Subject: Floor track for our welding robots

Hello,

We build welding cells around a six-axis arm. On long frames the arm runs out of reach, so we need a floor track: a seventh axis that carries the arm along a straight line beside the work. We expect to buy about 120 a year.

The working travel is 1,700 mm. The track carries 300 kg in all: arm, tool and up to 50 kg of welding equipment with a footprint of 500 by 280 mm. In an emergency stop the arm pushes with 5,500 N in any level direction, 800 mm above its foot. We need 0.5 m/s at rated thrust and 1 m/s at most. Our cabinet feeds one 1 kW axis at 220 V. The arm should return to a taught place within 0.1 mm.

The arm's foot takes four M16 screws on a 288 mm square and 8 mm dowels on a 252 mm square. Two 13 mm power cables, one 12 mm signal cable and an 8 mm air hose must reach it from the floor.

The foot must sit no higher than 480 mm, and nothing else on the track may stand above 650 mm, apart from the welding equipment. We have 900 mm of width, and 4.5 m of length for everything that moves, the arm aside. One track may weigh 850 kg. Our floors are out by up to 10 mm, and may be drilled.

The hall is dusty, with some spatter, and works two shifts; nobody will oil the track by hand each day. If the drive runs away at full speed and keeps pushing, the track must stop safely at either end. The electrics follow IEC 60204-1, and track and arm share one emergency stop. The cell is fenced.

Some customers will later add length, or a second carriage on the same line. Two carriages must stay at least 400 mm apart, and the controls must know the distance.

Regards

**Design reasoning**

**The arm's push, not its weight, sizes the track**

Payload and carriage weigh about as much as the arm pushes with, but the push acts high up. The arm's seat comes out 418 mm above the floor, so the 5,500 N acts at 1,218 mm and overturns with 6.7 kN m. Track and payload, about 1,010 kg, resist with 9.9 kN x 0.4 m = 4.0 kN m about the feet's outer edge. A free-standing track would tip, so every foot plate is anchored with four bolts.

The second case is a runaway. I allow 605 kg for carriage and payload, and 95 kg for the turning parts seen at the rack. At 1 m/s that is 350 J, with the motor still pushing.

**A hollow bed on four pairs of feet**

A cast bed would need a pattern for each length. At 120 a year, with longer tracks to come, I weld the bed from sawn tube and laser-cut plate. Two S355 beams of 150 x 100 x 6 carry the rails, with feet every 880 mm. Half the loaded carriage, 3.0 kN at mid-span, bends a beam by FL³/48EI = 0.02 mm. With feet at the ends only, the span triples and the sag grows 27 times, to over 0.5 mm.

Each foot has two M20 jacks and an M16 stud, and levels from 15 down to 13 up.

**Rails that are straight although the bed is welded**

Two size 30 profile rails lie 440 apart, with three blocks each. A sideways push gives 5.5 kN x 0.962 m / 0.44 m = 12 kN on one rail. The arm stands between the middle and far blocks, so the far one takes about two thirds, 7.9 kN, and 1.4 kN of weight. With 3.6 kN sideways on the same block this adds up to 12.9 kN, against a rating of 38.7.

Welding pulls a bed out of true. Thick bars are therefore welded on the beams, the bed is stress-relieved, and the lands and shoulders are milled and then ground from end to end in one holding. Clamps press each rail against its shoulder. The rack has its own shoulder on the left bar, cut in the same holding, so it runs parallel to the rail.

**Rack and pinion, with the motor lying down**

A ball screw loses on length. A 32 mm screw over 2 m starts to whip near 1,050 rpm; with a lead of 20, 1 m/s needs 3,000. A rack has no such limit and can be extended.

The helical module 2 pinion has 30 teeth and travels 200 mm a turn. With a 20:1 reducer, 3,000 rpm gives 0.5 m/s and 6,000 rpm gives 1 m/s. The motor's 3.18 N m becomes 3.18 x 20 x 0.95 / 0.0318 m = 1,900 N, and its 9.5 N m peak 5,670 N. A 10:1 reducer would halve both, and the arm would push the carriage away. The pinion sees 60 N m rated and 181 peak; the reducer is made for 120 and 216. A runaway stop is worse: the turning parts push on, and the buffers bring (40 - 5.67) x 95 / 700 + 5.67 = 10.3 kN to the pinion, or 330 N m. At peak torque the key alone would bear with about 200 MPa on the hub, too much for a reversing load, so the pinion is also shrunk on.

The motor is 185 long. Standing up on an in-line reducer of 100 or more, it would pass 600 mm and be the tallest thing on the track. A right-angle reducer lays it across the deck, with the drive's top at 421. The reducer's slotted plate is set by push and pull screws. Drawn back 5, it takes the pinion clear of the rack and frees a dead axis.

**Two ends, two kinds of stop**

At the near end two polyurethane buffers stand on a 22 mm end plate. They crush 24.5 mm and take 350 + 5,670 x 0.0245 = 490 J at 20 kN each. Steel blocks follow at 26 mm. By its volume a crushed buffer swells by about 10, or by up to 16 at its waist if both faces stick, and a block close beside it would jam. The blocks therefore stand 18 clear of the buffers, and still meet the carriage plate over 28 of their 50 width, up to its rounded corners. The rack guard starts beyond the crushed buffer.

The same plate at the far end would close the joint to a further bed. The far stop is therefore inside: a shock absorber in a striker under the carriage meets a post on the right beam. It takes 350 + 5,670 x 0.05 = 630 J of its 750. When the striker seats on the post, the blocks are still 18 from the rails' ends.

Welded to the beam, the post and the rib behind it would have to be cut out for a further bed. They are therefore one piece, held to the beam's web by six M8 screws. The 15 kN act 73 above the screws' middle, so the worst screw takes 5.5 kN and presses on the 6 mm wall with 114 MPa. The push also acts 19 beside the wall, which pulls the front two screws with 0.7 kN each.

**Carriage, pedestal and equipment**

The carriage is one 508 x 1,200 x 24 plate, with six block seats milled in one holding. Ground spacers with lips set the blocks sideways; the right rail is the datum, and the left blocks have play in their seats.

The arm stands on a welded pedestal, which leaves 70 mm under its top for the arm's sockets and plugs. Eight M16 bolts hold it: 5.5 kN x 0.9 m over about 0.27 m, shared by four bolts, is 4.6 kN each on average. The equipment rests on a frame of 40 mm tube, 580 x 322. A 280 deep unit would lap each long bar by only 19, and drop if it slipped. Two slotted flats of 50 x 8 are therefore welded across the frame, and carry the unit over its whole depth. Four M8 bolts with nuts and washers, not in the model yet, have to hold its foot through the slots. A stop on the buffers, 40 kN on 605 kg, throws a 50 kg unit forward with 3.3 kN. With its centre 250 up, that pulls the rear bolts with 1.5 kN each and bends the frame's legs at about 150 MPa.

**Cables between the beams**

A chain beside the bed would reach 444 mm from the centre line and cover the anchors. Between the beams it costs no width. Its bend passes through a notch in the end plate. It bends at 115 mm, 8.8 times the thickest cable, and dividers part power from signal. All lines in the chain but the earth lead start at a coupler on the right beam, and the arm's four end at couplers under its foot. The outlets under the arm can be live when unplugged, so their contacts are sunk.

**Oil, and distance to a second carriage**

An electric pump feeds the six blocks and a felt gear that oils the rack. The felt lifts out through a hatch in the deck. Two channel arms reach 450 mm ahead of the carriage, above its deck, to meet facing plates on a neighbour. A distance sensor on a third arm, 170 further out, reads the gap.

**Order of assembly**

The far stop is bolted in and the bed levelled first. Rails, racks, tray and the chain's fixed end follow. The carriage plate is lowered onto the blocks with its underside fitted. The drive is built aside, lowered and slid into mesh. The pedestal is bolted down, then reamed and dowelled. The end plate then closes the bed, and the home flag comes last.

**Check against the brief**

- Travel: met, 1,700, with 75 spare at each end.
- Speed and supply: met by calculation, 0.5 and 1.0 m/s from 1 kW at 220 V. At top speed the continuous thrust is half.
- Payload and a push across the track: met by calculation for the guides; the anchors are to be sized for the floor.
- The arm's screws, dowels, cables and air: met, M16 on 288 and 8 mm dowels on 252 square, two cables of 13, one of 12 and an 8 mm hose.
- Arm seat and height: met, 418 and 585, or 431 of 480 and 598 of 650 with the feet fully up.
- Width and length: met, 800 of 900, and about 3.9 m of 4.5 swept with both stops crushed.
- Mass: met, 710 kg of 850, estimated.
- Floor: met, 13 up and 15 down for the 10 asked.
- Equipment: met for room and weight. The unit must be bolted down before the track runs. Whether its foot can take four M8 bolts, on two lines 420 apart, is to be settled with the buyer.
- Carriage distance: missed with an identical second carriage. The arms would give 450, but they pass above its plate, and the sensor would strike its cable chain first, which trails behind it. The second carriage needs facing plates, room for the sensor and a cable chain that trails the other way. The sensor reads 2 m; beyond that the controls must take the gap from both carriages' positions.
- Return within 0.1 mm: to be tested from one side. From both sides it is missed: 0.08 in the mesh and 0.05 in the reducer make 0.13. Taught places are approached from one side.
- Emergency stop: missed along the travel, and to be tested once cured. The motor's 5,670 N barely exceeds the arm's 5,500. If the arm pushes along the travel while the carriage brakes, almost nothing is left until the arm stands. The motor must hold until then, because its brake gives only 3.8 x 20 / 0.0318 = 2,390 N. The carriage needs a spring-applied rail brake of at least 5,500 N, so that the motor's thrust is left for stopping; its room and supply have to be worked out.
- Overtravel: the switches trip 70 before the stops and braking takes 62, so a delay of 8 ms at full speed uses up the rest. Switch and amplifier must be shown to react sooner, or the controls must cap the speed near the ends. The stops are the backup.
- Runaway stops: missed for the reducer, which gets 330 N m at the buffers and 221 at the absorber against 216. It needs a larger size or a torque limiter. Then to be tested at both ends. The end plate bends at 163 MPa at its upper bolts, with twist on top; the two must first be worked out together against its yield of 345.
- Spatter and oiling: to be tested. The rack is roofed, but the rails rely on the blocks' wipers. Life in two shifts isn't shown; it has to be worked out from the buyer's duty cycle.
- IEC 60204-1 and the stop circuit shared with the arm: to be verified with the cabinet.
- Added length: met only in part. The joint flanges are there, and the stop post and its rib unbolt once the chain's right guide is out. Rails and racks must be laid across the joint, and the cable chain replaced by a longer one.

The model that follows has neither the rail brake nor the second carriage's changes yet. It must not be released until the emergency stop and the reducer are put right.

design.py (build123d, millimetres) builds the pieces and their assembly, and ends with product, the parts list, where each made piece names the folder of its shop programs. Its other words: bodies: what moves as one, the first standing still; joins: how the copies of a body hold; joints: a tree, each at 0 in the pose drawn; stops: copies that meet at the end of a range; loops: pins that close a linkage; couples: gears, screws, belts and cables; cables: drawn only; order: each copy with the way it comes from, and how far; show: about six seconds of the product at work; stands: false if it is held, hung or bolted down; mounted: what a wall, door or bench holds; carries: the load of its use; yearly: how many are made in a year; spec: the ratings, loads, sizes and flows of such a product; drives: what moves each axis; tools: tool points with their payload; unit: two parts of one bought reducer or screw; tolerances: datums, sizes and fits that matter, by piece. Part 1 of 4:

FILE: design.py
"""Floor track (seventh axis) for a six-axis arm: welded bed, two profile rails, servo-driven carriage on rack and pinion."""

import math
from collections import namedtuple
from itertools import accumulate

from build123d import *


# ---------------------------------------------------------------- Sizes
# The bed runs along +y from the back of its end plate, with x = 0 on its centre line.

# Bed
BED_L = 3150
BEAM_W, BEAM_H, BEAM_WALL, BEAM_R = 100, 150, 6, 12
BEAM_X, BEAM_Z = 212, 60
BEAM_IN, BEAM_OUT, BEAM_TOP = BEAM_X - BEAM_W / 2, BEAM_X + BEAM_W / 2, BEAM_Z + BEAM_H
STATION_FIRST, STATION_PITCH = 245, 880
STATIONS = [STATION_FIRST + STATION_PITCH * i for i in range(4)]
CROSS_W, CROSS_H, CROSS_WALL, CROSS_R = 100, 60, 6, 12
BEARER_W, BEARER_T = 50, 10
MIDWAYS = [y + STATION_PITCH / 2 for y in STATIONS[:-1]]
BEARER_YS = [35, *MIDWAYS]
FLANGE_W, FLANGE_H, FLANGE_T, FLANGE_Z = 58, 155, 20, 70
JOINT_X, JOINT_Z, JOINT_PITCH = 295, 149, 46
BOND_Y, BOND_Z = 2650, 160  # a bolt for the earth strap to a further bed
CORNER_R = 8

# Feet
FOOT_X, FOOT_W, FOOT_L, FOOT_T, FOOT_R = 315, 170, 260, 25, 18
ANCHOR_D, ANCHOR_XS, ANCHOR_Y = 24, (-33, 47), 100
SHOE_W, SHOE_T = 160, 20
GUSSET_T, GUSSET_H, GUSSET_TOP, GUSSET_TOE = 10, 80, 32, 12
JACK_Y, JACK_L = 42, 100
FOOT_STUD_L, FOOT_STUD_Z = 90, 3  # a stud with a nut on top lets the bed be levelled from 15 down to 13 up

# End plate and stops. A runaway at 1 m/s brings 350 J (605 kg, and 95 kg for what turns), and the motor goes on pushing with 5670 N.
# Near end, 490 J: each buffer is met on three quarters of its face and gives 20 kN at 24.5 of crush; the pair holds 550 J at the stop blocks.
# Far end, 630 J: a shock absorber made for 750 J takes it at 15 kN, before the striker seats on the post with the blocks 18 from the rails' ends.
END_W, END_H, END_T = 650, 295, 22
NOTCH_W, NOTCH_Z = 286, 129
BUFFER_D, BUFFER_L, BUFFER_DISC, BUFFER_STUD, BUFFER_X, BUFFER_Z = 50, 54, 3, 37, 175, 303
BUFFER_PAD_L, BUFFER_PAD_T, BUFFER_PAD_SCREW, TAIL_CHAMFER = 25, 16, 13, 2
BUFFER_NEWTONS, ABSORBER_NEWTONS = 20000, 15000
STOP_X, STOP_W, STOP_L, STOP_H, STOP_TOP = 243, 50, 45, 50, 345  # 18 clear of the buffers, which swell by up to 16
STOP_FACE, STOP_STEP = 28, 24  # the carriage meets this lower face if the buffers are crushed
STOP_PITCH, STOP_SCREW_Z, STOP_COVER_Y = 16, 328, 30
WORKING_TRAVEL, OVERRUN = 1700, 75
STROKE = WORKING_TRAVEL + 2 * OVERRUN  # from the buffers to the shock absorber
STRIKER_X, STRIKER_Y, STRIKER_W, STRIKER_L, STRIKER_H = 143, 144, 45, 124, 75
STRIKER_SCREW, STRIKER_DOWEL, STRIKER_THREAD_L = (12, 45), 20, 40
STRIKER_TAIL, STRIKER_FACE = STRIKER_Y - STRIKER_L / 2, STRIKER_Y + STRIKER_L / 2
ABSORBER_D, ABSORBER_PITCH, ABSORBER_L, ABSORBER_STROKE, ABSORBER_Z = 36, 1.5, 125, 50, 243
PLUNGER_D, PLUNGER_CAP_D, PLUNGER_CAP_L, PLUNGER_SPARE, LOCK_RING_T = 10, 25, 14, 1, 8
ABSORBER_Y = STRIKER_FACE - PLUNGER_CAP_L - PLUNGER_SPARE
POST_W, POST_T, POST_H, POST_Z = 32, 20, 60, 200
POST_Y = ABSORBER_Y + ABSORBER_STROKE + PLUNGER_CAP_L + STROKE
RIB_T, RIB_L, RIB_Z, RIB_HEEL, RIB_TOP, RIB_CROWN = 20, 180, 140, 190, 254, 10
RIB_SCREW_YS, RIB_SCREW_ZS = (30, 90, 150), (15, 45)  # post and rib come off when a further bed is joined

# Rail seats. The welded bed is stress-relieved at 600 C. The seats' tops, lands and shoulders and the edge beside the pinion are then milled
# from end to end in one holding, and lands and shoulders are ground likewise. Each seat is two bars
SEAT_T, SHOULDER_H, SEAT_OUT, SEAT_SPLIT = 20, 5, 250, 1560
SEAT_W = {-1: 120, 1: 80}
HEEL_CHAMFER = 1  # of rails and racks, where they lie in a seat's corner
SEAT_TOP = BEAM_TOP + SEAT_T
NEAR, FAR = (0, SEAT_SPLIT), (SEAT_SPLIT, BED_L)

# Guides: size 30 profile rail with square blocks, to ISO 12090
RAIL_X, RAIL_Y, RAIL_L, RAIL_W, RAIL_H, RAIL_WAIST = 220, 40, 3100, 28, 26, 20.5
RAIL_PITCH, RAIL_SINK = 80, 12
RAIL_YS = [RAIL_Y + RAIL_PITCH * (i + 0.5) for i in range(round(RAIL_L / RAIL_PITCH))]
CLAMP_W, CLAMP_L, CLAMP_T = 24, 30, 5
CLAMP_DRAW = 0.4  # the tapped hole lies so much nearer the rail than the countersink
CLAMP_X, CLAMP_YS = RAIL_X - (RAIL_W + CLAMP_W) / 2, RAIL_YS[1::4]
BLOCK_W, BLOCK_H, BLOCK_GAP, BLOCK_L, BLOCK_BODY, BLOCK_HOLES, BLOCK_PORT = 60, 45, 6, 97.4, 70, 40, 37
SPACER_T, SPACER_LIP_W, SPACER_LIP_H, SPACER_LEAD_IN = 19, 10, 5, 1
POCKET_L, POCKET_H, POCKET_R = 92, 3, 10  # the spacers' seats in the carriage plate
POCKET_PLAY = {-1: 0.3, 1: 0}  # the right rail is the datum, and the left blocks find their own place

# Rack and pinion: module 2, helical, 200 of travel a turn
MODULE, PRESSURE, PINION_TEETH, OILER_TEETH, TURN_TRAVEL, BACKLASH = 2, 20, 30, 18, 200, 0.08
TOOTH_PITCH = TURN_TRAVEL / PINION_TEETH
HELIX = math.acos(math.pi * MODULE / TOOTH_PITCH)
FLANK = math.atan(math.tan(math.radians(PRESSURE)) / math.cos(HELIX))
PINION_R, OILER_R = (teeth * TOOTH_PITCH / math.tau for teeth in (PINION_TEETH, OILER_TEETH))
RACK_S, RACK_L, RACK_X, RACK_Y, RACK_PITCH, RACK_DOWEL = 24, 1000, -126, 100, 125, 30
RACK_GAP, RACK_DOWEL_L = 0.2, 36  # each rack is short of its pitch length, so that a joint can be set with a gauge rack
RACK_BACK, RACK_Z = RACK_X + MODULE - RACK_S, SEAT_TOP + RACK_S / 2
RACK_HOLE_X, RACK_SHOULDER_W = RACK_BACK + 8, 6
RACK_STARTS = [RACK_Y + RACK_L * i for i in range(3)]
PINION_W, PINION_H, PINION_HUB, SHAFT_D = 26, 41, 44, 25
SHRINK = 0.015  # the pinion goes on at 160 C; its grip and the key share the torque
PINION_Z = RACK_Z - PINION_W / 2
KEY_W, KEY_H, KEY_L, KEY_CHAMFER, KEY_IN_SHAFT, KEY_IN_HUB = 8, 7, 32, 0.3, 4, 3.3  # DIN 6885 A
END_WASHER_D, END_WASHER_T = 32, 5
GUARD_Y, GUARD_SPLIT, GUARD_T, GUARD_TOP, GUARD_END = 30, 1620, 1.5, 270, 25
GUARD_FOOT_X, GUARD_SCREW_X, GUARD_WEB_X, GUARD_LIP_X = -178, -168, -157, -124
SHROUD_X, SHROUD_W, SHROUD_YS, SHROUD_Z, SHROUD_FLANGE = -84, 72, (448, 680), 208, 25
NEAR_GUARD, FAR_GUARD = (GUARD_Y, GUARD_SPLIT), (GUARD_SPLIT, BED_L)

# Tray and chain trough
SHEET_T, TRAY_W, TRAY_L, TRAY_Y, TRAY_TOP = 2, 304, 2945, 5, 130
TRAY_MID = TRAY_Y + TRAY_L / 2
CHAIN_X, TROUGH_W, GUIDE_H, GUIDE_FOOT, GUIDE_SCREW = 44, 182, 60, 35, 26
TRAY_SCREW_XS = (-105, CHAIN_X - TROUGH_W / 2 + GUIDE_SCREW, CHAIN_X + TROUGH_W / 2 - GUIDE_SCREW)
TRAY_SCREW_YS = sorted(STATIONS + BEARER_YS)
GUIDE_Y, TAB_W = -20, 58
GUIDE_L = TRAY_Y + TRAY_L - GUIDE_Y
GUIDE_MID = GUIDE_Y + GUIDE_L / 2
FEED_Y, FEED_W, FEED_L, EDGING_T = 1210, 106, 32, 1.5  # the slot by which the cables come up to the chain's fixed end

# Cable plate on its stand, over the trough's middle
PLATE_Y, PLATE_W, PLATE_L, PLATE_T, PLATE_TOP = -18, 200, 200, 5, 430
JOGGLE_YS, JOGGLE_H = (46, 74), 10
PLATE_CORNER_HOLES = [(x, y) for x in (-90, 90) for y in (-78, 10)]
PLATE_SMALL_HOLES = [(x, -26) for x in (-37.5, 37.5)]
PLATE_SCREW_X, PLATE_SCREW_YS = 63, (-36, -16)
CHAIN_BAR_Y, CHAIN_BAR_W, CHAIN_BAR_L, CHAIN_BAR_H, CHAIN_BAR_PITCH = 70, 124, 20, 25, 27
CHAIN_BAR_Z = PLATE_TOP + JOGGLE_H - PLATE_T - CHAIN_BAR_H
STAND_T, STAND_R, STAND_Y, STAND_FOOT, STAND_REACH, STAND_NECK = 8, 12, 104, 48, 174, 156
STAND_BOLT_X, STAND_BOLT_Y = 87, 68
STAND_WINDOW_PLAY, STAND_WINDOW_Z = 2, 365

# Cable chain. Its lower run lies in the trough, its bend goes round the carriage's near edge through the end plate's notch,
# and its moving end hangs under the cable plate. It is fitted on site
LINKS, LINK_PITCH, LINK_H, LINK_IN, LINK_OUT, CHAIN_R = 23, 62.5, 42, 150, 172, 115
LINK_PIN, LINK_HUB, LINK_PLAY, LINK_ROOM, LINK_BAR, LINK_BAR_L = 14, 30, 0.3, 26, 4, 16
LINK_FOLD = 2 * math.degrees(math.asin(LINK_PITCH / 2 / CHAIN_R))
LAID_LINKS, BEND_LINKS, DIVIDER_XS, CHAIN_END_L, CHAIN_SCREW = 17.5, 6, (-41, 11), 50, (40.5, 34)
TONGUE_L, TONGUE_SOLE = 30, 108  # the sole of an end link reaches down between the guides' feet
TONGUE_DROP = LINK_H / 2 + SHEET_T
CHAIN_Z, UPPER_Z = TRAY_TOP + TONGUE_DROP, CHAIN_BAR_Z - TONGUE_DROP
CHAIN_RISE = UPPER_Z - CHAIN_Z
CHAIN_MOVING_Y = CHAIN_BAR_Y - CHAIN_SCREW[1]
CHAIN_FIXED_Y = CHAIN_MOVING_Y + (2 * LAID_LINKS + BEND_LINKS - 1 - LINKS) * LINK_PITCH

# Socket panel
PANEL_Y, PANEL_Z, PANEL_L, PANEL_H, PANEL_T, PANEL_SCREW, SOCKET_Z = 1510, 65, 340, 80, 3, (150, 90), 45
SOCKET_PITCH, SOCKET_M, SOCKET_THREAD, SOCKET_TAIL, COUPLER_M, COUPLER_TAIL, SOCKET_PLAY = 36, 20, 14, 44, 16, 28, 0.4
SOCKET_POLES = {  # no plug fits another's socket
    "Encoder socket": 12, "Power socket": 6, "Control socket": 9, "Arm power socket": 16, "Wrist power socket": 17, "Arm signal socket": 19,
}
ARM_CONTACTS = {16: (11, 5), 17: (11, 5, 1), 19: (12, 6, 1)}  # the arm's inserts, ring by ring from the outside
CONTACT_RS, CONTACT_D, ARM_CONTACT_D, CONTACT_L, INSERT_D = (5.5, 2.75, 0), 1.5, 1, 8, 14
SOCKET_FLOOR, SOCKET_RIM = 10, 22
GROMMET_LIP = 2

# What the chain carries, side by side from right to left
Lane = namedtuple("Lane", "x d finish")
LANES = [
    Lane(CHAIN_X + 50, 8, "#3c6edc plastic"), Lane(CHAIN_X + 29, 12, "black rubber"), Lane(CHAIN_X + 17, 7, "green rubber"),
    Lane(CHAIN_X + 7, 4, "#9ac42c rubber"), Lane(CHAIN_X - 1, 9, "orange rubber"), Lane(CHAIN_X - 14, 13, "black rubber"),
    Lane(CHAIN_X - 29, 13, "black rubber"), Lane(CHAIN_X - 50, 8, "grey rubber"),
]
AIR, ARM_SIGNAL, ENCODER, EARTH, POWER, WRIST_POWER, ARM_POWER, CONTROL = LANES

# Carriage
CAR_W, CAR_L, CAR_T = 508, 1200, 24
CAR_Y, CAR_Z = BUFFER_L + CAR_L / 2, SEAT_TOP + BLOCK_H + SPACER_T - POCKET_H
CAR_END, DECK = BUFFER_L + CAR_L, CAR_Z + CAR_T
BLOCK_PITCH = 520
BLOCK_YS = [CAR_Y + BLOCK_PITCH * i for i in (-1, 0, 1)]

# Pedestal
ARM_Y, ARM_BOLTS, ARM_DOWELS, ARM_HOLE_D = 990, 288, 252, 125
BASE_W, BASE_L, BASE_T, PLATE_R = 364, 480, 20, 15
BASE_BOLTS, BASE_DOWEL, BASE_EARTH = ((160, 196), (108, 220)), (160, 224), (-63, -228)
STEP_W, STEP_L, STEP_T = 236, 390, 20
RISER_W, RISER_L, RISER_H, RISER_WALL, RISER_R = 200, 300, 30, 10, 20
WINDOW_W, WINDOW_L, WELD_LEDGE = 150, 250, 15
TOP_W, TOP_L, TOP_T = 420, 360, 25
PAD_W, PAD_L, PAD_T = 187, 120, 8
TOP_Z = DECK + BASE_T + STEP_T + RISER_H
ARM_SEAT = TOP_Z + TOP_T + PAD_T
ARM_PANEL_S, ARM_PANEL_SCREW = 150, 62
ARM_SOCKET_AT = {ARM_POWER: (-40, 15), WRIST_POWER: (-14, -25), ARM_SIGNAL: (14, 25), AIR: (40, -15)}
ARM_OUTLETS = {f"{name} outlet": poles for name, poles in SOCKET_POLES.items() if poles in ARM_CONTACTS}

# Equipment frame
TUBE, TUBE_WALL, TUBE_R = 40, 3, 5
FRAME_W, FRAME_L, FRAME_Y, FRAME_TOP = 580, 322, 193, 533
LEG_X, LEG_Y = 125, 250
FRAME_BACK = FRAME_Y + (FRAME_L - TUBE) / 2
SOLE_W, SOLE_L, SOLE_T, SOLE_Y = 370, 164, 15, (LEG_Y + FRAME_BACK) / 2
SOLE_BOLT_XS, SOLE_BOLT_Y = (168, 56), 70
LEG_L = FRAME_TOP - TUBE - DECK - SOLE_T
STRAP_X, STRAP_W, STRAP_L, STRAP_T = 210, 50, 300, 8
STRAP_SLOTS = ((-108, 24), (90, 108))  # between the tubes, where a spanner reaches the equipment's bolts from below
VENT_D = 4

# Spacer arms and sensor arm
SPAR_X, SPAR_W, SPAR_H, SPAR_WALL, SPAR_L = 122, 100, 50, 6, 420
SPAR_PLATE_W, SPAR_PLATE_T = 104, 15
NOSE_H, NOSE_HOLE_Z = 88, 55
ROOT_H, ROOT_BOLT_X = 80, 32
BOOM_X, BOOM_S, BOOM_WALL, BOOM_L, BOOM_ROOT_X = -5, 50, 5, 605, -14
EYE_W, EYE_L, EYE_H, EYE_Y, EYE_Z, EYE_R = 40, 94, 48, 1827, 350, 14
EYE_HOLES = [(y, z) for y in (-27, 29) for z in (-16, 6)]
EYE_PLUG_D, EYE_PLUG_L, EYE_PLUG_Z = 20, 10, 358

# Drive: 1 kW servo with an 80 flange on a size 90 right-angle reducer of 20:1; carriage and payload are 6.4 times the rotor's inertia
DRIVE_X, DRIVE_Y = RACK_X + PINION_R, 500
MOUNT_FROM, MOUNT_TO, MOUNT_L, MOUNT_T = -58, 134, 150, 16
MOUNT_SLOT_XS, MOUNT_SLOT_Y, MESH_PLAY = (-36, 30, 74, 116), 60, 8  # drawn back by 5, the pinion clears the rack by 1
ADJUSTER_X, ADJUSTER_W, ADJUSTER_L, ADJUSTER_H, ADJUSTER_BOLT_Y = 107, 30, 170, 20, 71
PUSH_Y, PUSH_Z, PUSH_L = 40, 10, 100
HEAD_S, NOSE_D, NOSE_L, HEAD_PCD = 90, 70, 56, 100
BARREL_D, INPUT_L, INPUT_FLANGE_T = 78, 135, 14
SUN_TEETH, PLANET_TEETH, STAGE_MODULE, BEVEL_RATIO, BEVEL_R = 12, 48, 0.6, 2, 32
RING_TEETH = SUN_TEETH + 2 * PLANET_TEETH
STAGE_RATIO = 1 + RING_TEETH / SUN_TEETH
SUN_R, PLANET_R = SUN_TEETH * STAGE_MODULE / 2, PLANET_TEETH * STAGE_MODULE / 2
STAGE_AT, STAGE_W, PLANET_PIN = 77, 14, 8
SMALL_BEARING, LARGE_BEARING = (20, 42, 12), (30, 62, 16)  # 6004 and 6206
OUTPUT_BEARINGS, CARRIER_BEARINGS, INPUT_BEARING, MOTOR_BEARINGS = (-46, 72), (40, 55), 105, (2, 112)
MOTOR_S, MOTOR_L, MOTOR_CAP, MOTOR_FLANGE_T, MOTOR_PILOT, MOTOR_PCD = 80, 155, 30, 10, 70, 90
MOTOR_SHAFT_D, MOTOR_SHAFT_L, MOTOR_KEY_W, MOTOR_KEY_OUT = 19, 35, 6, 2.5
STATOR_D, ROTOR_D, STACK = 66, 43, (28, 98)
POWER_PORT, ENCODER_PORT = (12, 54, 83, 20), (-12, 50, 162, 14)  # across, out, along, thread
PLUG_L, PORT_L = 34, 10
MOTOR_NM, MOTOR_PEAK_NM, MOTOR_TOP_RPM, EFFICIENCY = 3.18, 9.5, 6000, 0.95
HEAD_Z = DECK + MOUNT_T
MOTOR_Z = HEAD_Z + HEAD_S / 2

# Oil
OILER_X, OILER_Y, OILER_W = RACK_X + OILER_R, 620, 24
AXLE_D, AXLE_JOURNAL_D, AXLE_JOURNAL_L, AXLE_FEED = 24, 12, 24.5, 17
AXLE_M, AXLE_SPIGOT, AXLE_RELIEF_D, AXLE_RELIEF_L = 16, 17, 13, 4
AXLE_SHOULDER = DECK - SEAT_TOP
AXLE_L = AXLE_SHOULDER + AXLE_SPIGOT
HATCH_X, HATCH_D, COVER_W, COVER_L, COVER_T, COVER_SCREW_X = OILER_X + 4, 60, 98, 68, 6, 39
PUMP_X, PUMP_Y, PUMP_W, PUMP_L, PUMP_H, PUMP_Z = 282, 657, 134, 140, 160, 425
PUMP_RIM, PUMP_RIM_H, PUMP_RIM_SCREW, PUMP_WALL, TANK_H = 14, 16, 6, 3, 88
BUTTON_AT, BUTTON_D = (-42, 100), 24
UPRIGHT_X, UPRIGHT_T, UPRIGHT_R, UPRIGHT_TOP, UPRIGHT_FOOT = 183, 6, 8, 508, 57
UPRIGHT_L, UPRIGHT_WAIST, UPRIGHT_HEAD = 254, 146, 68
PUMP_BOLT_Y, PUMP_BOLT_Z, EAR_T, EAR_H, UPRIGHT_BOLT = 105, 480, 3, 28, (226, 55)
MANIFOLD_X, MANIFOLD_Y, MANIFOLD_L, MANIFOLD_W, MANIFOLD_H = -84, 697, 152, 22, 16
OUTLET_XS, FITTING_L, PIPE_D, PIPE_Z = (-140, OILER_X, -55, -30), 12, 4, DECK + 7
PIPE_HOLE_D, PIPE_HOLE_YS, PIPE_CROSSING_Y, HOSE_Y, HOSE_Z = 14, (552, 738, 1090), 612, 658, 360

# Sensors and wiring
HOME_X, HOME_Y, HOME_W, HOME_L, HOME_H, HOME_SCREW_YS = 287, 92, 20, 96, 18, (52, 66)
HOME_SPOT = 75  # where it senses; it leaves the flag as the working travel begins
FINGER_Y, FINGER_ROOT, FINGER_T, FINGER_SLANT, FINGER_TIP, FINGER_SCREW = 114, 44, 4, 20, 40, (14, 300)  # the sensor's bracket
FLAG_W, FLAG_T, FLAG_X, FLAG_TOP, FLAG_LIP, FLAG_FOOT = 55, 5, 300, 320, 58, (150, 200)
FLAG_Y = HOME_SPOT + OVERRUN - FLAG_W / 2
LIMIT_X, LIMIT_L, LIMIT_GAP, LIMIT_SHELF, LIMIT_WIRE_Z = 146, 48, 3, 200, 148
LIMIT_LEAD = 70  # the switches trip so far before the stops touch; the motor halts the loaded carriage from top speed in 62
LIMIT_YS = (STRIKER_TAIL + LIMIT_LEAD, STRIKER_FACE + STROKE - LIMIT_LEAD)
LIMIT_TOP = CAR_Z - STRIKER_H - LIMIT_GAP
CLEAT_W, CLEAT_H, CLEAT_REACH, CLEAT_SCREW = 56, 40, 26, (18, 172)
POINTER_Y, POINTER_T = 330, 4
ZERO_Y, ZERO_L, ZERO_T, ZERO_H, ZERO_SCREW_Y, TICK = POINTER_Y + OVERRUN, 44, 12, 25, 13, 0.5
BOX_X, BOX_Y, BOX_L, BOX_W, BOX_H, LID_H, BOX_WALL, BOX_POST = 188, 168, 125, 80, 45, 12, 3, 7
BOX_SCREW, GLAND_Z, GLAND_XS = 22, DECK + 20, (200, 224)
GLAND = {12: (15, 16.8, 22), 16: (19, 21.3, 25)}  # across flats, cap, length
STRIP_X, STRIP_POLES, STRIP_PITCH, STRIP_L, STRIP_W, STRIP_H, STRIP_DECK = BOX_X, 8, 8, 63, 16.5, 13, 6.4
STRIP_HOLE, STRIP_TUBE, STRIP_BORE, STRIP_SCREW, STRIP_HEAD, STRIP_SY = 2.7, 4.4, 2.8, 2.5, 4, 4.2
RELIEF_L, SITE_EARTH_Y, DECK_EARTH_Y, LEAD_D = 16, 1310, 270, 4
MOTOR_RISE, CABLE_HOLE_D = (51, 645), 36  # where the motor's cables come up through the deck
DROP_Y, DROP_W, DROP_L, DROP_CHAMFER = 154, 124, 30, 2  # the slot by which the chain's cables go down through it
LOOM_YS = (340, 530, 720)  # their clamps under the deck
CLIP_D, CLIP_W, CLIP_T, CLIP_LINER, CLIP_BEND, CLIP_HOLE, CLIP_HX, CLIP_END = 4, 12, 0.8, 1.5, 1.5, 5.3, 11, 17
CLIP_RUN, CLIP_ARC, CLIP_WIDE, CLIP_LEGS = 3.21, 268, 14.4, 1.8
CLIP_AXIS = CLIP_D / 2 + CLIP_LINER + CLIP_T
EDGE_LEAD_X, PUMP_LEAD_X = 247, 215
BOOM_CLIP_YS = (1370, 1705)  # hold the distance sensor's lead to the right side of its arm
PAYLOAD_KG, ARM_NEWTONS, ARM_LEVER = 300, 5500, 800  # the arm's push in an emergency stop, and its height over the seat

# Metric fasteners: pitch, clearance hole, socket head, key, across flats, hexagon head height, nut height
Metric = namedtuple("Metric", "pitch clearance head key flats hex_h nut_h")
METRIC = {
    2.5: Metric(0.45, 2.7, 4.5, 2, 5, 1.7, 2), 4: Metric(0.7, 4.5, 7, 3, 7, 2.8, 3.2), 5: Metric(0.8, 5.5, 8.5, 4, 8, 3.5, 4.7),
    6: Metric(1, 6.6, 10, 5, 10, 4, 5.2), 8: Metric(1.25, 9, 13, 6, 13, 5.3, 6.8), 10: Metric(1.5, 11, 16, 8, 16, 6.4, 8.4),
    12: Metric(1.75, 13.5, 18, 10, 18, 7.5, 10.8), 16: Metric(2, 17.5, 24, 14, 24, 10, 14.8), 20: Metric(2.5, 22, 30, 17, 30, 12.5, 18),
}
WASHER = {6: (6.4, 18, 1.6), 8: (8.4, 16, 1.6), 12: (13, 24, 2.5), 16: (17, 30, 3)}  # bore, outside, thickness
LOCK_WASHER = (6.4, 11, 0.7)
BUTTON_HEAD = {4: (7.6, 2.2, 2.5), 5: (9.5, 2.75, 3), 6: (10.5, 3.3, 4)}  # diameter, height, key
COUNTERSINK_D = 13.44  # ISO 10642 M6

# ---------------------------------------------------------------- Helpers

UP, DOWN, LEFT, RIGHT, FRONT, BACK = (0, 0, 1), (0, 0, -1), (-1, 0, 0), (1, 0, 0), (0, -1, 0), (0, 1, 0)
STANDING = (Align.CENTER, Align.CENTER, Align.MIN)
HANGING = (Align.CENTER, Align.CENTER, Align.MAX)
SIDES = (-1, 1)


def pair(offset, middle=0):
    return (middle - offset, middle + offset)


def grid(xs, ys, zs):
    xs, ys, zs = (v if isinstance(v, (list, tuple)) else [v] for v in (xs, ys, zs))
    return [(x, y, z) for x in xs for y in ys for z in zs]


def at(points, x=None, y=None, z=None):
    """The same pattern on another face."""
    return [tuple(old if new is None else new for old, new in zip((*p, 0), (x, y, z))) for p in points]


def square(pcd):
    return pair(pcd / 2 / math.sqrt(2))


# A set of like holes: mouths, direction, drill and its depth, and what follows the drill.
Holes = namedtuple("Holes", "points along d depth through thread thread_depth sink countersink ream", defaults=(True, 0, 0, None, 0, False))


def drilled(d, points, depth, along=DOWN):
    return Holes(points, along, d, depth)


def clear(m, points, depth, along=DOWN):
    return Holes(points, along, METRIC[m].clearance, depth)


def counterbored(m, points, depth, along=DOWN):
    return Holes(points, along, METRIC[m].clearance, depth, sink=(METRIC[m].head + 1, m + 1))


def tapped(m, points, depth, along=DOWN):
    return Holes(points, along, round(m - METRIC[m].pitch + 0.01, 1), depth, True, m, depth)


def tapped_blind(m, points, depth, along=DOWN):
    return tapped(m, points, depth, along)._replace(depth=math.ceil(depth + 2 * METRIC[m].pitch), through=False)


def reamed(d, points, depth, through=True):
    return Holes(points, DOWN, d, depth, through, ream=True)


def about(origin, *sets):
    """Holes given in the track's coordinates, for a piece with this origin."""
    return [s._replace(points=[tuple(a - b for a, b in zip(p, origin)) for p in s.points]) for s in sets if s.points]


def cut_holes(sets):
    for s in sets:
        with Locations(*[Plane(p, z_dir=s.along).location for p in s.points]):
            if s.thread:
                Cylinder(s.thread / 2, s.thread_depth, align=STANDING, mode=Mode.SUBTRACT)
            if s.depth > s.thread_depth:
                Cylinder(s.d / 2, s.depth, align=STANDING, mode=Mode.SUBTRACT)
            if s.sink:
                Cylinder(s.sink[0] / 2, s.sink[1], align=STANDING, mode=Mode.SUBTRACT)
            if s.countersink:
                Cone(s.countersink / 2, 1, s.countersink / 2 - 1, align=STANDING, mode=Mode.SUBTRACT)


def plate(width, length, thickness, radius=0, holes=()):
    """A rectangular plate or block that stands on z = 0."""
    with BuildPart() as part:
        with BuildSketch():
            RectangleRounded(width, length, radius) if radius else Rectangle(width, length)
        extrude(amount=thickness)
        cut_holes(holes)
    return part.part


def turned(*profile):
    """A round body about z, from (radius, z) corners."""
    with BuildPart() as part:
        with BuildSketch(Plane.XZ):
            Polygon(*profile, align=None)
        revolve(axis=Axis.Z)
    return part.part


def stepped(start, *steps):
    """A shaft or bore along z, from (diameter, where it ends) steps."""
    ends = [start] + [z for _, z in steps]
    return turned((0, start), *[(d / 2, z) for (d, end), begin in zip(steps, ends) for z in (begin, end)], (0, ends[-1]))


def ring(bore, outside, start, end):
    return turned((bore / 2, start), (outside / 2, start), (outside / 2, end), (bore / 2, end))


def hollow_section(plane, width, height, wall, radius):
    with BuildSketch(plane) as section:
        RectangleRounded(width, height, radius)
        RectangleRounded(width - 2 * wall, height - 2 * wall, radius - wall, mode=Mode.SUBTRACT)
    return section.sketch


# A bent strip: the corners of its middle line on a plane, its width across that plane, thickness and inner radius.
Fold = namedtuple("Fold", "plane corners width t r")


def folded(fold):
    with BuildPart() as part:
        with BuildLine(fold.plane) as middle:
            FilletPolyline(*fold.corners, radius=fold.r + fold.t / 2)
        first, second = (fold.plane.from_local_coords(c) for c in fold.corners[:2])
        with BuildSketch(Plane(first, x_dir=fold.plane.z_dir, z_dir=second - first)):
            Rectangle(fold.width, fold.t)
        sweep(path=middle.wire())
    return part.part


def bracket(fold, holes):
    with BuildPart() as part:
        add(folded(fold))
        cut_holes(holes)
    return part.part


# ---------------------------------------------------------------- Screw patterns (where each head bears)

JACKS = grid(pair(FOOT_X), [y for s in STATIONS for y in pair(JACK_Y, s)], FOOT_T + JACK_L)
FOOT_BOLTS = grid(pair(FOOT_X), STATIONS, BEAM_Z)
END_BOLTS = grid(pair(JOINT_X), -END_T, pair(JOINT_PITCH, JOINT_Z))
JOINT_BOLTS = grid(pair(JOINT_X), BED_L, JOINT_Z)
BONDING_BOLT = grid(BEAM_IN, BOND_Y, BOND_Z)
BUFFERS = grid(pair(BUFFER_X), 0, BUFFER_Z)
BUFFER_PADS = grid(pair(BUFFER_X), BUFFER_L + BUFFER_PAD_L / 2, CAR_Z)
BUFFER_PAD_SCREWS = [p for x, y, z in BUFFER_PADS for p in grid(pair(BUFFER_PAD_SCREW, x), y, z - BUFFER_PAD_T + 9)]
ABSORBER = grid(STRIKER_X, ABSORBER_Y, ABSORBER_Z)
RIB_SCREWS = grid(BEAM_IN - RIB_T + 9, [POST_Y + POST_T + y for y in RIB_SCREW_YS], [RIB_Z + z for z in RIB_SCREW_ZS])
STOP_SCREWS = grid([x for s in pair(STOP_X) for x in pair(STOP_PITCH, s)], STOP_L - 7, STOP_SCREW_Z)
RAIL_SCREWS = grid(pair(RAIL_X), RAIL_YS, SEAT_TOP + RAIL_H - RAIL_SINK)
CLAMPS = grid(pair(CLAMP_X), CLAMP_YS, SEAT_TOP)
CLAMP_SCREWS = grid(pair(CLAMP_X + CLAMP_DRAW), CLAMP_YS, SEAT_TOP + CLAMP_T + CLAMP_DRAW)
RACK_SCREWS = grid(RACK_HOLE_X, [RACK_Y + RACK_PITCH * (i + 0.5) for i in range(3 * RACK_L // RACK_PITCH)], SEAT_TOP + RACK_S - 7)
RACK_DOWELS = grid(RACK_HOLE_X, [y + d for y in RACK_STARTS for d in (RACK_DOWEL, RACK_L - RACK_DOWEL)], SEAT_TOP + RACK_S - RACK_DOWEL_L)
GUARD_SCREWS = grid(GUARD_SCREW_X, [y for a, b in (NEAR_GUARD, FAR_GUARD) for y in (a + GUARD_END, (a + b) / 2, b - GUARD_END)], SEAT_TOP + GUARD_T)
TRAY_SCREWS = grid(TRAY_SCREW_XS[0], TRAY_SCREW_YS, TRAY_TOP) + grid(TRAY_SCREW_XS[1:], TRAY_SCREW_YS, TRAY_TOP + SHEET_T)
PANEL_SCREWS = grid(BEAM_OUT + PANEL_T, [PANEL_Y + PANEL_SCREW[0] * i for i in (-1, 0, 1)], PANEL_SCREW[1])
FIXED_END_SCREWS = grid(pair(CHAIN_SCREW[0], CHAIN_X), CHAIN_FIXED_Y + CHAIN_SCREW[1], CHAIN_Z + LINK_ROOM / 2)
MOVING_END_SCREWS = at(FIXED_END_SCREWS, y=CHAIN_BAR_Y, z=UPPER_Z - LINK_ROOM / 2)
CHAIN_BAR_SCREWS = grid([CHAIN_X + CHAIN_BAR_PITCH * i for i in range(-2, 3)], CHAIN_BAR_Y, PLATE_TOP + JOGGLE_H)
LOOM_SCREWS = grid(pair(CHAIN_SCREW[0], CHAIN_X), LOOM_YS, CAR_Z - LINK_ROOM)
BED_EARTH, SITE_EARTH, DECK_EARTH = (EARTH.x, MIDWAYS[1], TRAY_TOP), (BEAM_OUT, SITE_EARTH_Y, PANEL_SCREW[1]), (EARTH.x, DECK_EARTH_Y, CAR_Z)
SOCKET_ROW = grid(BEAM_OUT + PANEL_T, [PANEL_Y + SOCKET_PITCH * i for i in range(-4, 5)], SOCKET_Z)
SOCKETS, LIMIT_SOCKETS = dict(zip([lane for lane in LANES if lane != EARTH], SOCKET_ROW)), SOCKET_ROW[-2:]
ARM_SOCKETS = {lane: (x, ARM_Y + y, DECK + PANEL_T) for lane, (x, y) in ARM_SOCKET_AT.items()}
LARGE_SOCKETS, LARGE_ARM_SOCKETS = ([p for lane, p in sockets.items() if lane != AIR] for sockets in (SOCKETS, ARM_SOCKETS))
SMALL_SOCKETS, SMALL_ARM_SOCKETS = [SOCKETS[AIR], *LIMIT_SOCKETS], [ARM_SOCKETS[AIR]]
ARM_PANEL_SCREWS = grid(pair(ARM_PANEL_SCREW), pair(ARM_PANEL_SCREW, ARM_Y), DECK + PANEL_T)
CLEAT_SCREWS = grid(BEAM_IN - SHEET_T, [y for s in LIMIT_YS for y in pair(CLEAT_SCREW[0], s)], CLEAT_SCREW[1])
FLAG_SCREWS = grid(BEAM_OUT + FLAG_T, pair(15, FLAG_Y), FLAG_FOOT[0] + 18)
ZERO_SCREWS = grid(SEAT_OUT + ZERO_T - 6, pair(ZERO_SCREW_Y, ZERO_Y), BEAM_TOP + ZERO_H / 2)
BLOCKS = grid(pair(RAIL_X), BLOCK_YS, SEAT_TOP)
BLOCK_SCREWS = [p for x, y, _ in BLOCKS for p in grid(pair(BLOCK_HOLES / 2, x), pair(BLOCK_HOLES / 2, y), DECK - 9)]
SPACER_SCREWS = at(BLOCKS, z=SEAT_TOP + BLOCK_H + 7)
STRIKER_SCREWS = grid(pair(STRIKER_SCREW[0], STRIKER_X), pair(STRIKER_SCREW[1], STRIKER_Y), DECK - 11)
STRIKER_DOWELS = grid(STRIKER_X, pair(STRIKER_DOWEL, STRIKER_Y), CAR_Z - 16)
STAND_BOLTS = grid(pair(STAND_BOLT_X, CHAIN_X), STAND_BOLT_Y, DECK + STAND_T)
PLATE_SCREWS = grid(pair(PLATE_SCREW_X, CHAIN_X), [PLATE_Y + y for y in PLATE_SCREW_YS], PLATE_TOP)
PEDESTAL_BOLTS = [p for x, y in BASE_BOLTS for p in grid(pair(x), pair(y, ARM_Y), DECK + BASE_T)]
PEDESTAL_DOWELS = [(s * BASE_DOWEL[0], ARM_Y + s * BASE_DOWEL[1], DECK - 14) for s in SIDES]
SOLE_BOLTS = grid(pair(SOLE_BOLT_XS[0]), pair(SOLE_BOLT_Y, SOLE_Y), DECK + SOLE_T) + grid(pair(SOLE_BOLT_XS[1]), SOLE_Y - SOLE_BOLT_Y, DECK + SOLE_T)
ROOT_XS = (*pair(SPAR_X), BOOM_ROOT_X)
ROOT_BOLTS = grid([x for r in ROOT_XS for x in pair(ROOT_BOLT_X, r)], CAR_END + SPAR_PLATE_T, CAR_Z + CAR_T / 2)
EYE_SCREWS = [(BOOM_X - BOOM_WALL, EYE_Y + y, EYE_Z + z) for y, z in EYE_HOLES]
MOUNT_BOLTS = grid([DRIVE_X + x for x in MOUNT_SLOT_XS], pair(MOUNT_SLOT_Y, DRIVE_Y), HEAD_Z)
HEAD_SCREWS = grid([DRIVE_X + x for x in square(HEAD_PCD)], [DRIVE_Y + y for y in square(HEAD_PCD)], DECK + 7)
MOTOR_SCREWS = grid(DRIVE_X + INPUT_L + MOTOR_FLANGE_T, [DRIVE_Y + y for y in square(MOTOR_PCD)], [MOTOR_Z + z for z in square(MOTOR_PCD)])
ADJUSTER_BOLTS = grid(ADJUSTER_X, pair(ADJUSTER_BOLT_Y, DRIVE_Y), DECK + ADJUSTER_H)
PUSH_SCREWS = grid(DRIVE_X + MOUNT_TO + PUSH_L, pair(PUSH_Y, DRIVE_Y), DECK + PUSH_Z)
PULL_SCREW = grid(ADJUSTER_X + ADJUSTER_W / 2, DRIVE_Y, DECK + MOUNT_T / 2)
SHROUD_SCREWS = grid(pair(12, SHROUD_X), [y + way * 15 for y, way in zip(SHROUD_YS, SIDES)], CAR_Z - SHEET_T)
AXLE_TIP = grid(OILER_X, OILER_Y, SEAT_TOP)
COVER_SCREWS = grid(pair(COVER_SCREW_X, HATCH_X), OILER_Y, DECK + COVER_T)
UPRIGHT_BOLTS = grid(UPRIGHT_BOLT[0], pair(UPRIGHT_BOLT[1], PUMP_Y), DECK + UPRIGHT_T)
PUMP_BOLTS = grid(UPRIGHT_X - UPRIGHT_T / 2, pair(PUMP_BOLT_Y, PUMP_Y), PUMP_BOLT_Z)
RIM_SCREWS = grid(pair(PUMP_W / 2 + PUMP_RIM_SCREW, PUMP_X), pair(PUMP_L / 2 + PUMP_RIM_SCREW, PUMP_Y), PUMP_Z + PUMP_RIM_H)
MANIFOLD_SCREWS = grid(pair(41, MANIFOLD_X), MANIFOLD_Y, DECK + MANIFOLD_H)
FINGER_SCREWS = grid(CAR_W / 2 + FINGER_T, pair(FINGER_SCREW[0], FINGER_Y), FINGER_SCREW[1])
HOME_SCREWS = grid(HOME_X, HOME_SCREW_YS, DECK - HOME_H + 2)
POINTER_SCREWS = grid(CAR_W / 2 + POINTER_T, pair(ZERO_SCREW_Y, POINTER_Y), CAR_Z + CAR_T / 2)
BOX_SCREWS = [(BOX_X + s * BOX_SCREW, BOX_Y + s * BOX_SCREW, DECK + BOX_WALL) for s in SIDES]
LID_SCREWS = grid(pair(BOX_L / 2 - BOX_POST, BOX_X), pair(BOX_W / 2 - BOX_POST, BOX_Y), DECK + BOX_H + LID_H - 5)
STRIP_SCREWS = grid(pair(3 * STRIP_PITCH, STRIP_X), BOX_Y, DECK + 2 * BOX_WALL + STRIP_DECK)
BACK_GLANDS, SIDE_GLAND = grid(GLAND_XS, BOX_Y + BOX_W / 2, GLAND_Z), grid(BOX_X + BOX_L / 2, BOX_Y, GLAND_Z)
CONTROL_GLAND = grid(BOX_X - BOX_L / 2, BOX_Y, GLAND_Z)
DECK_CLIPS = grid(pair(RAIL_X), (838, 980), DECK) + grid(EDGE_LEAD_X, (420, 790, 1050, 1220), DECK) + grid(PUMP_LEAD_X, 400, DECK)
UNDER_CLIPS = grid(pair(RAIL_X), 370, CAR_Z)
DECK_CLIP_SCREWS, UNDER_CLIP_SCREWS = (
    [(x - math.copysign(CLIP_HX, x), y, z + way * CLIP_LEGS) for x, y, z in clips] for clips, way in ((DECK_CLIPS, 1), (UNDER_CLIPS, -1))
)
WEB_CLIPS = grid(BEAM_IN, [400 + 375 * i for i in range(5)], LIMIT_WIRE_Z)
WEB_CLIP_SCREWS = at(WEB_CLIPS, x=BEAM_IN - CLIP_LEGS, z=LIMIT_WIRE_Z + CLIP_HX)
BOOM_CLIPS = grid(BOOM_X, BOOM_CLIP_YS, DECK + CLIP_AXIS)
BOOM_CLIP_SCREWS = [(x + CLIP_LEGS, y, z + CLIP_HX) for x, y, z in BOOM_CLIPS]

# ---------------------------------------------------------------- Bed weldment

RIGHT_BEAM_HOLES = about(
    (BEAM_X, 0, BEAM_Z + BEAM_H / 2),
    tapped(5, at(CLEAT_SCREWS + WEB_CLIP_SCREWS, x=BEAM_IN), BEAM_WALL, RIGHT),
    tapped(8, BONDING_BOLT + at(RIB_SCREWS, x=BEAM_IN), BEAM_WALL, RIGHT),
    tapped(6, at(FLAG_SCREWS + PANEL_SCREWS + [SITE_EARTH], x=BEAM_OUT), BEAM_WALL, LEFT),
)


def make_left_beam():
    with BuildPart() as beam:
        extrude(hollow_section(Plane.XZ, BEAM_W, BEAM_H, BEAM_WALL, BEAM_R), amount=-BED_L)
    return beam.part


def make_right_beam():
    with BuildPart() as beam:
        add(make_left_beam())
        cut_holes(RIGHT_BEAM_HOLES)
    return beam.part


# Cross members are all drilled alike, and so are bearers; the chain's fixed end and its earth lead take one of each.
CROSS_MEMBER_HOLES = [tapped(6, grid(TRAY_SCREW_XS, 0, CROSS_H / 2) + [(x, y - STATIONS[1], CROSS_H / 2) for x, y, _ in FIXED_END_SCREWS], CROSS_WALL)]
CROSS_MEMBER_VENT = [drilled(VENT_D, [(0, 0, -CROSS_H / 2)], CROSS_WALL, UP)]  # open for welding and stress relief


def make_cross_member():
    with BuildPart() as member:
        extrude(hollow_section(Plane.YZ, CROSS_W, CROSS_H, CROSS_WALL, CROSS_R), amount=BEAM_IN, both=True)
        cut_holes(CROSS_MEMBER_VENT + CROSS_MEMBER_HOLES)
    return member.part


TRAY_BEARER_HOLES = [tapped(6, grid((*TRAY_SCREW_XS, EARTH.x), 0, BEARER_T), BEARER_T)]


def make_tray_bearer():
    return plate(2 * BEAM_IN, BEARER_W, BEARER_T, holes=TRAY_BEARER_HOLES)


def seat_origin(side, span):
    return (side * (SEAT_OUT - SEAT_W[side] / 2), span[0], BEAM_TOP)


def seat_lands(side):
    """The ground strips across a seat, each from its shoulder inward; what stands beside them locates rail and rack."""
    middle, shoulder, inner = seat_origin(side, NEAR)[0], side * (RAIL_X + RAIL_W / 2), side * (SEAT_OUT - SEAT_W[side])
    lands = [(shoulder, inner)] if side > 0 else [(shoulder, RACK_BACK - RACK_SHOULDER_W), (RACK_BACK, inner)]
    return [(a - middle, b - middle) for a, b in lands]


def seat_holes(side, span):
    def mine(points, **face):
        return at([p for p in points if p[0] * side > 0 and span[0] < p[1] < span[1]], **face)

    return about(
        seat_origin(side, span),
        tapped_blind(8, mine(RAIL_SCREWS, z=SEAT_TOP), 13),
        tapped_blind(6, mine(CLAMP_SCREWS + RACK_SCREWS, z=SEAT_TOP), 13),
        tapped_blind(5, mine(GUARD_SCREWS, z=SEAT_TOP), 11),
        reamed(6, mine(RACK_DOWELS, z=SEAT_TOP), 14, through=False),  # through the racks, once these are set
        tapped_blind(5, mine(ZERO_SCREWS, x=SEAT_OUT), 12, LEFT),
    )


def seat(side, span):
    length = span[1] - span[0]
    with BuildPart() as bar:
        Box(SEAT_W[side], length, SEAT_T + SHOULDER_H, align=(Align.CENTER, Align.MIN, Align.MIN))
        for a, b in seat_lands(side):
            with Locations(((a + b) / 2, length / 2, SEAT_T)):
                Box(abs(b - a), length, SHOULDER_H, align=STANDING, mode=Mode.SUBTRACT)
        cut_holes(seat_holes(side, span))
    return bar.part


def make_near_left_seat():
    return seat(-1, NEAR)


def make_far_left_seat():
    return seat(-1, FAR)


def make_near_right_seat():
    return seat(1, NEAR)


def make_far_right_seat():
    return seat(1, FAR)


JOINT_FLANGE_HOLES = about((BEAM_OUT, 0, FLANGE_Z), clear(16, grid(JOINT_X, -FLANGE_T / 2, (JOINT_Z, *pair(JOINT_PITCH, JOINT_Z))), FLANGE_T, BACK))


def make_joint_flange():
    """Takes through bolts with nuts. A longer track, made to order, has its own rails and racks laid across the beds' joint."""
    with BuildPart() as flange:
        with BuildSketch(Plane.XZ) as outline:
            Rectangle(FLANGE_W, FLANGE_H, align=Align.MIN)
            fillet(outline.vertices().group_by(Axis.X)[-1], CORNER_R)
        extrude(amount=FLANGE_T / 2, both=True)
        cut_holes(JOINT_FLANGE_HOLES)
    return flange.part


FOOT_BRACKET_HOLES = [tapped(20, grid(FOOT_X - BEAM_OUT, pair(JACK_Y), SHOE_T), SHOE_T), clear(16, grid(FOOT_X - BEAM_OUT, 0, SHOE_T), SHOE_T)]


def make_foot_bracket():
    return plate(SHOE_W, SHOE_W, SHOE_T, holes=FOOT_BRACKET_HOLES)


def make_foot_gusset():
    with BuildPart() as gusset:
        with BuildSketch(Plane.XZ):
            Polygon((0, 0), (SHOE_W / 2, 0), (SHOE_W / 2, GUSSET_TOE), (GUSSET_TOP, GUSSET_H), (0, GUSSET_H), align=None)
        extrude(amount=GUSSET_T / 2, both=True)
    return gusset.part


def make_stop_rib():
    """Lies on the right beam's web, and backs the stop post with its front edge."""
    with BuildPart() as rib:
        with BuildSketch(Plane.YZ):
            Polygon((0, 0), (RIB_L, 0), (RIB_L, RIB_HEEL - RIB_Z), (RIB_CROWN, RIB_TOP - RIB_Z), (0, RIB_TOP - RIB_Z), align=None)
        extrude(amount=-RIB_T)
        cut_holes(about((BEAM_IN, POST_Y + POST_T, RIB_Z), counterbored(8, at(RIB_SCREWS, x=BEAM_IN - RIB_T), RIB_T, RIGHT)))
    return rib.part


def make_stop_post():
    """The anvil that the shock absorber meets, and then the striker."""
    return plate(POST_W, POST_T, POST_H)


# ---------------------------------------------------------------- Bolted to the bed

FOOT_PLATE_HOLES = [drilled(ANCHOR_D, grid(ANCHOR_XS, pair(ANCHOR_Y), FOOT_T), FOOT_T), tapped(16, [(0, 0, FOOT_T)], FOOT_T)]


def make_foot_plate():
    return plate(FOOT_W, FOOT_L, FOOT_T, FOOT_R, FOOT_PLATE_HOLES)


END_PLATE_HOLES = about(
    (0, 0, BEAM_Z),
    clear(16, END_BOLTS, END_T, BACK),
    clear(12, at(BUFFERS, y=-END_T), END_T, BACK),
    tapped(6, at(STOP_SCREWS, y=-END_T), END_T, BACK),
)


def make_end_plate():
    with BuildPart() as end:
        with BuildSketch(Plane.XZ) as outline:
            Rectangle(END_W, END_H, align=(Align.CENTER, Align.MIN))
            with Locations((0, NOTCH_Z - BEAM_Z)):
                Rectangle(NOTCH_W, END_H, align=(Align.CENTER, Align.MIN), mode=Mode.SUBTRACT)
            fillet(outline.vertices(), CORNER_R)
        extrude(amount=END_T)
        cut_holes(END_PLATE_HOLES)
    return end.part

STOP_BLOCK_HOLES = [
    counterbored(6, grid(pair(STOP_PITCH), STOP_L, STOP_SCREW_Z - STOP_TOP), STOP_L, FRONT),
    tapped_blind(5, grid((-STOP_PITCH, 0, STOP_PITCH), STOP_COVER_Y, 0), 8),  # left empty
]


def make_stop_block():
    with BuildPart() as block:
        with BuildSketch(Plane.YZ):
            Polygon((0, -STOP_H), (STOP_FACE, -STOP_H), (STOP_FACE, STOP_STEP - STOP_H), (STOP_L, STOP_STEP - STOP_H), (STOP_L, 0), (0, 0), align=None)
        extrude(amount=STOP_W / 2, both=True)
        cut_holes(STOP_BLOCK_HOLES)
    return block.part


def make_buffer():
    with BuildPart() as buffer:
        add(stepped(BUFFER_DISC, (BUFFER_D, BUFFER_L)))
        fillet(buffer.edges().sort_by(Axis.Z)[-1], 6)
    return buffer.part


def make_buffer_stud():
    with BuildPart() as stud:
        add(stepped(-BUFFER_STUD, (12, 0), (BUFFER_D, BUFFER_DISC)))
        chamfer(stud.edges().sort_by(Axis.Z)[0], 1)
    return stud.part


RAIL_CLAMP_HOLES = [drilled(7, [(0, 0, CLAMP_T)], CLAMP_T)._replace(countersink=COUNTERSINK_D)]


def make_rail_clamp():
    """The cone of its off-centre screw drives it against the rail, and the rail against the shoulder."""
    return plate(CLAMP_W, CLAMP_L, CLAMP_T, 2, RAIL_CLAMP_HOLES)


def rail_section(play):
    w, n, h = RAIL_W / 2 + play, RAIL_WAIST / 2 + play, RAIL_H
    with BuildSketch(Plane.XZ) as section:
        Polygon((0, 0), (w, 0), (w, h * 0.45), (n, h * 0.58), (n, h * 0.68), (w, h * 0.8), (w, h * 0.95 + play), (w - h * 0.05, h + play), (0, h + play), align=None)
        mirror(about=Plane.YZ)
    return section.sketch


def make_rail():
    with BuildPart() as rail:
        extrude(rail_section(0), amount=RAIL_L, dir=BACK)
        chamfer(rail.edges().filter_by(Axis.Y).group_by(Axis.Z)[0], HEEL_CHAMFER)
        cut_holes([counterbored(8, grid(0, [y - RAIL_Y for y in RAIL_YS], RAIL_H), RAIL_H)._replace(sink=(14, RAIL_SINK))])
    return rail.part


GUIDE_BLOCK_HOLES = [
    tapped(8, grid(pair(BLOCK_HOLES / 2), pair(BLOCK_HOLES / 2), BLOCK_H), 11),
    tapped(6, [(0, BLOCK_L / 2, BLOCK_PORT)], 8, FRONT),
]


def make_guide_block():
    with BuildPart() as block:
        with Locations((0, 0, BLOCK_GAP)):
            Box(BLOCK_W, BLOCK_BODY, BLOCK_H - BLOCK_GAP, align=STANDING)
            chamfer(block.edges().filter_by(Axis.Y).group_by(Axis.Z)[-1], 1)
            Box(BLOCK_W - 2, BLOCK_L - 4, BLOCK_H - BLOCK_GAP - 1.5, align=STANDING)  # ball returns
            Box(BLOCK_W - 4, BLOCK_L, BLOCK_H - BLOCK_GAP - 2.5, align=STANDING)  # end wipers
        extrude(rail_section(0.05), amount=BLOCK_L, both=True, mode=Mode.SUBTRACT)
        cut_holes(GUIDE_BLOCK_HOLES)
    return block.part


def make_rack():
    """Right-handed; its origin is on the pitch line, in the middle of the first gap."""
    back, root = RACK_BACK - RACK_X, -1.25 * MODULE
    tooth = [(x, TOOTH_PITCH / 2 + s * (TOOTH_PITCH / 4 - x * math.tan(FLANK))) for x, s in ((root, -1), (MODULE, -1), (MODULE, 1), (root, 1))]
    teeth = [(x, y + TOOTH_PITCH * i) for i in range(-2, round(RACK_L / TOOTH_PITCH) + 2) for x, y in tooth]
    with BuildPart() as rack:
        with BuildSketch():
            Polygon((back, teeth[0][1]), *teeth, (back, teeth[-1][1]), align=None)
        extrude(amount=RACK_S / 2 / math.cos(HELIX), dir=(0, math.sin(HELIX), math.cos(HELIX)), both=True)
        with Locations((0, RACK_L / 2)):
            Box(4 * RACK_S, RACK_L - RACK_GAP, 2 * RACK_S, mode=Mode.INTERSECT)
        chamfer(rack.edges().filter_by(Axis.Y).group_by(Axis.X)[0].sort_by(Axis.Z)[0], HEEL_CHAMFER)
        cut_holes(about(
            (RACK_X, RACK_Y, RACK_Z),
            counterbored(6, at(RACK_SCREWS[: RACK_L // RACK_PITCH], z=SEAT_TOP + RACK_S), RACK_S),
            reamed(6, at(RACK_DOWELS[:2], z=SEAT_TOP + RACK_S), RACK_S),
        ))
    return rack.part


GUARD_RISE = GUARD_TOP - SEAT_TOP - GUARD_T / 2
GUARD_SECTION = [(GUARD_FOOT_X - GUARD_WEB_X, GUARD_T / 2), (0, GUARD_T / 2), (0, GUARD_RISE), (GUARD_LIP_X - GUARD_WEB_X, GUARD_RISE)]


def guard_origin(span):
    return (GUARD_WEB_X, sum(span) / 2, SEAT_TOP)


def guard_fold(span):
    return Fold(Plane.XZ, GUARD_SECTION, span[1] - span[0], GUARD_T, 2)


def rack_guard(span):
    return bracket(guard_fold(span), about(guard_origin(span), clear(5, [p for p in GUARD_SCREWS if span[0] < p[1] < span[1]], GUARD_T)))


def make_rack_guard():
    return rack_guard(NEAR_GUARD)


def make_far_rack_guard():
    return rack_guard(FAR_GUARD)


def make_tray():
    with BuildPart() as tray:
        with BuildSketch():
            RectangleRounded(TRAY_W, TRAY_L, 2)
            with Locations((CHAIN_X, FEED_Y - TRAY_MID)):
                RectangleRounded(FEED_W, FEED_L, CORNER_R, mode=Mode.SUBTRACT)
        extrude(amount=SHEET_T)
        cut_holes(about((0, TRAY_MID, 0), drilled(7, at(TRAY_SCREWS + FIXED_END_SCREWS + [BED_EARTH], z=SHEET_T), SHEET_T)))
    return tray.part


def make_tray_grommet():
    with BuildPart() as grommet:
        for z, thickness, lip in ((-EDGING_T, EDGING_T, GROMMET_LIP), (0, SHEET_T, 0), (SHEET_T, EDGING_T, GROMMET_LIP)):
            with BuildSketch(Plane.XY.offset(z)):
                RectangleRounded(FEED_W + 2 * lip, FEED_L + 2 * lip, CORNER_R + lip)
                RectangleRounded(FEED_W - 2 * EDGING_T, FEED_L - 2 * EDGING_T, CORNER_R - EDGING_T, mode=Mode.SUBTRACT)
            extrude(amount=thickness)
    return grommet.part


def guide_fold(side):
    web = -side * SHEET_T / 2
    return Fold(Plane.XZ, [(-side * GUIDE_FOOT, SHEET_T / 2), (web, SHEET_T / 2), (web, GUIDE_H)], GUIDE_L, SHEET_T, 2)


def guide(side):
    """The chain's cheeks ride on its foot, with 3 to spare at the wall."""
    holes = [drilled(7, grid(-side * GUIDE_SCREW, [y - GUIDE_MID for y in TRAY_SCREW_YS], SHEET_T), SHEET_T)]
    return bracket(guide_fold(side), holes)


def make_left_guide():
    return guide(-1)


def make_right_guide():
    return guide(1)


def make_guide_tab():
    with BuildPart() as tab:
        with BuildSketch(Plane.XZ):
            RectangleRounded(TAB_W, GUIDE_H, 4, align=(Align.MAX, Align.MIN))
        extrude(amount=-SHEET_T)
    return tab.part


def socket_holes(large, small, way):
    return [drilled(SOCKET_M + SOCKET_PLAY, large, PANEL_T, way), drilled(COUPLER_M + SOCKET_PLAY, small, PANEL_T, way)]


def make_socket_panel():
    """Hangs on the right beam's outer face; the cables reach it under the beam."""
    with BuildPart() as panel:
        with BuildSketch(Plane.YZ):
            RectangleRounded(PANEL_L, PANEL_H, CORNER_R)
        extrude(amount=PANEL_T)
        cut_holes(about((BEAM_OUT, PANEL_Y, PANEL_Z), clear(6, PANEL_SCREWS, PANEL_T, LEFT), *socket_holes(LARGE_SOCKETS, SMALL_SOCKETS, LEFT)))
    return panel.part


SWITCH_CLEAT = Fold(Plane.XZ, [(-SHEET_T / 2, -CLEAT_H), (-SHEET_T / 2, -SHEET_T / 2), (-CLEAT_REACH, -SHEET_T / 2)], CLEAT_W, SHEET_T, 2)


def make_switch_cleat():
    with BuildPart() as cleat:
        add(folded(SWITCH_CLEAT))
        with BuildSketch():  # the slot sets where the switch trips
            with Locations((LIMIT_X - BEAM_IN, 0)):
                SlotCenterToCenter(20, 12.4, rotation=90)
        extrude(amount=-SHEET_T, mode=Mode.SUBTRACT)
        cut_holes(about((BEAM_IN, LIMIT_YS[0], LIMIT_SHELF), clear(5, CLEAT_SCREWS[:2], SHEET_T, RIGHT)))
    return cleat.part


FLAG_JOG = FLAG_X - BEAM_OUT
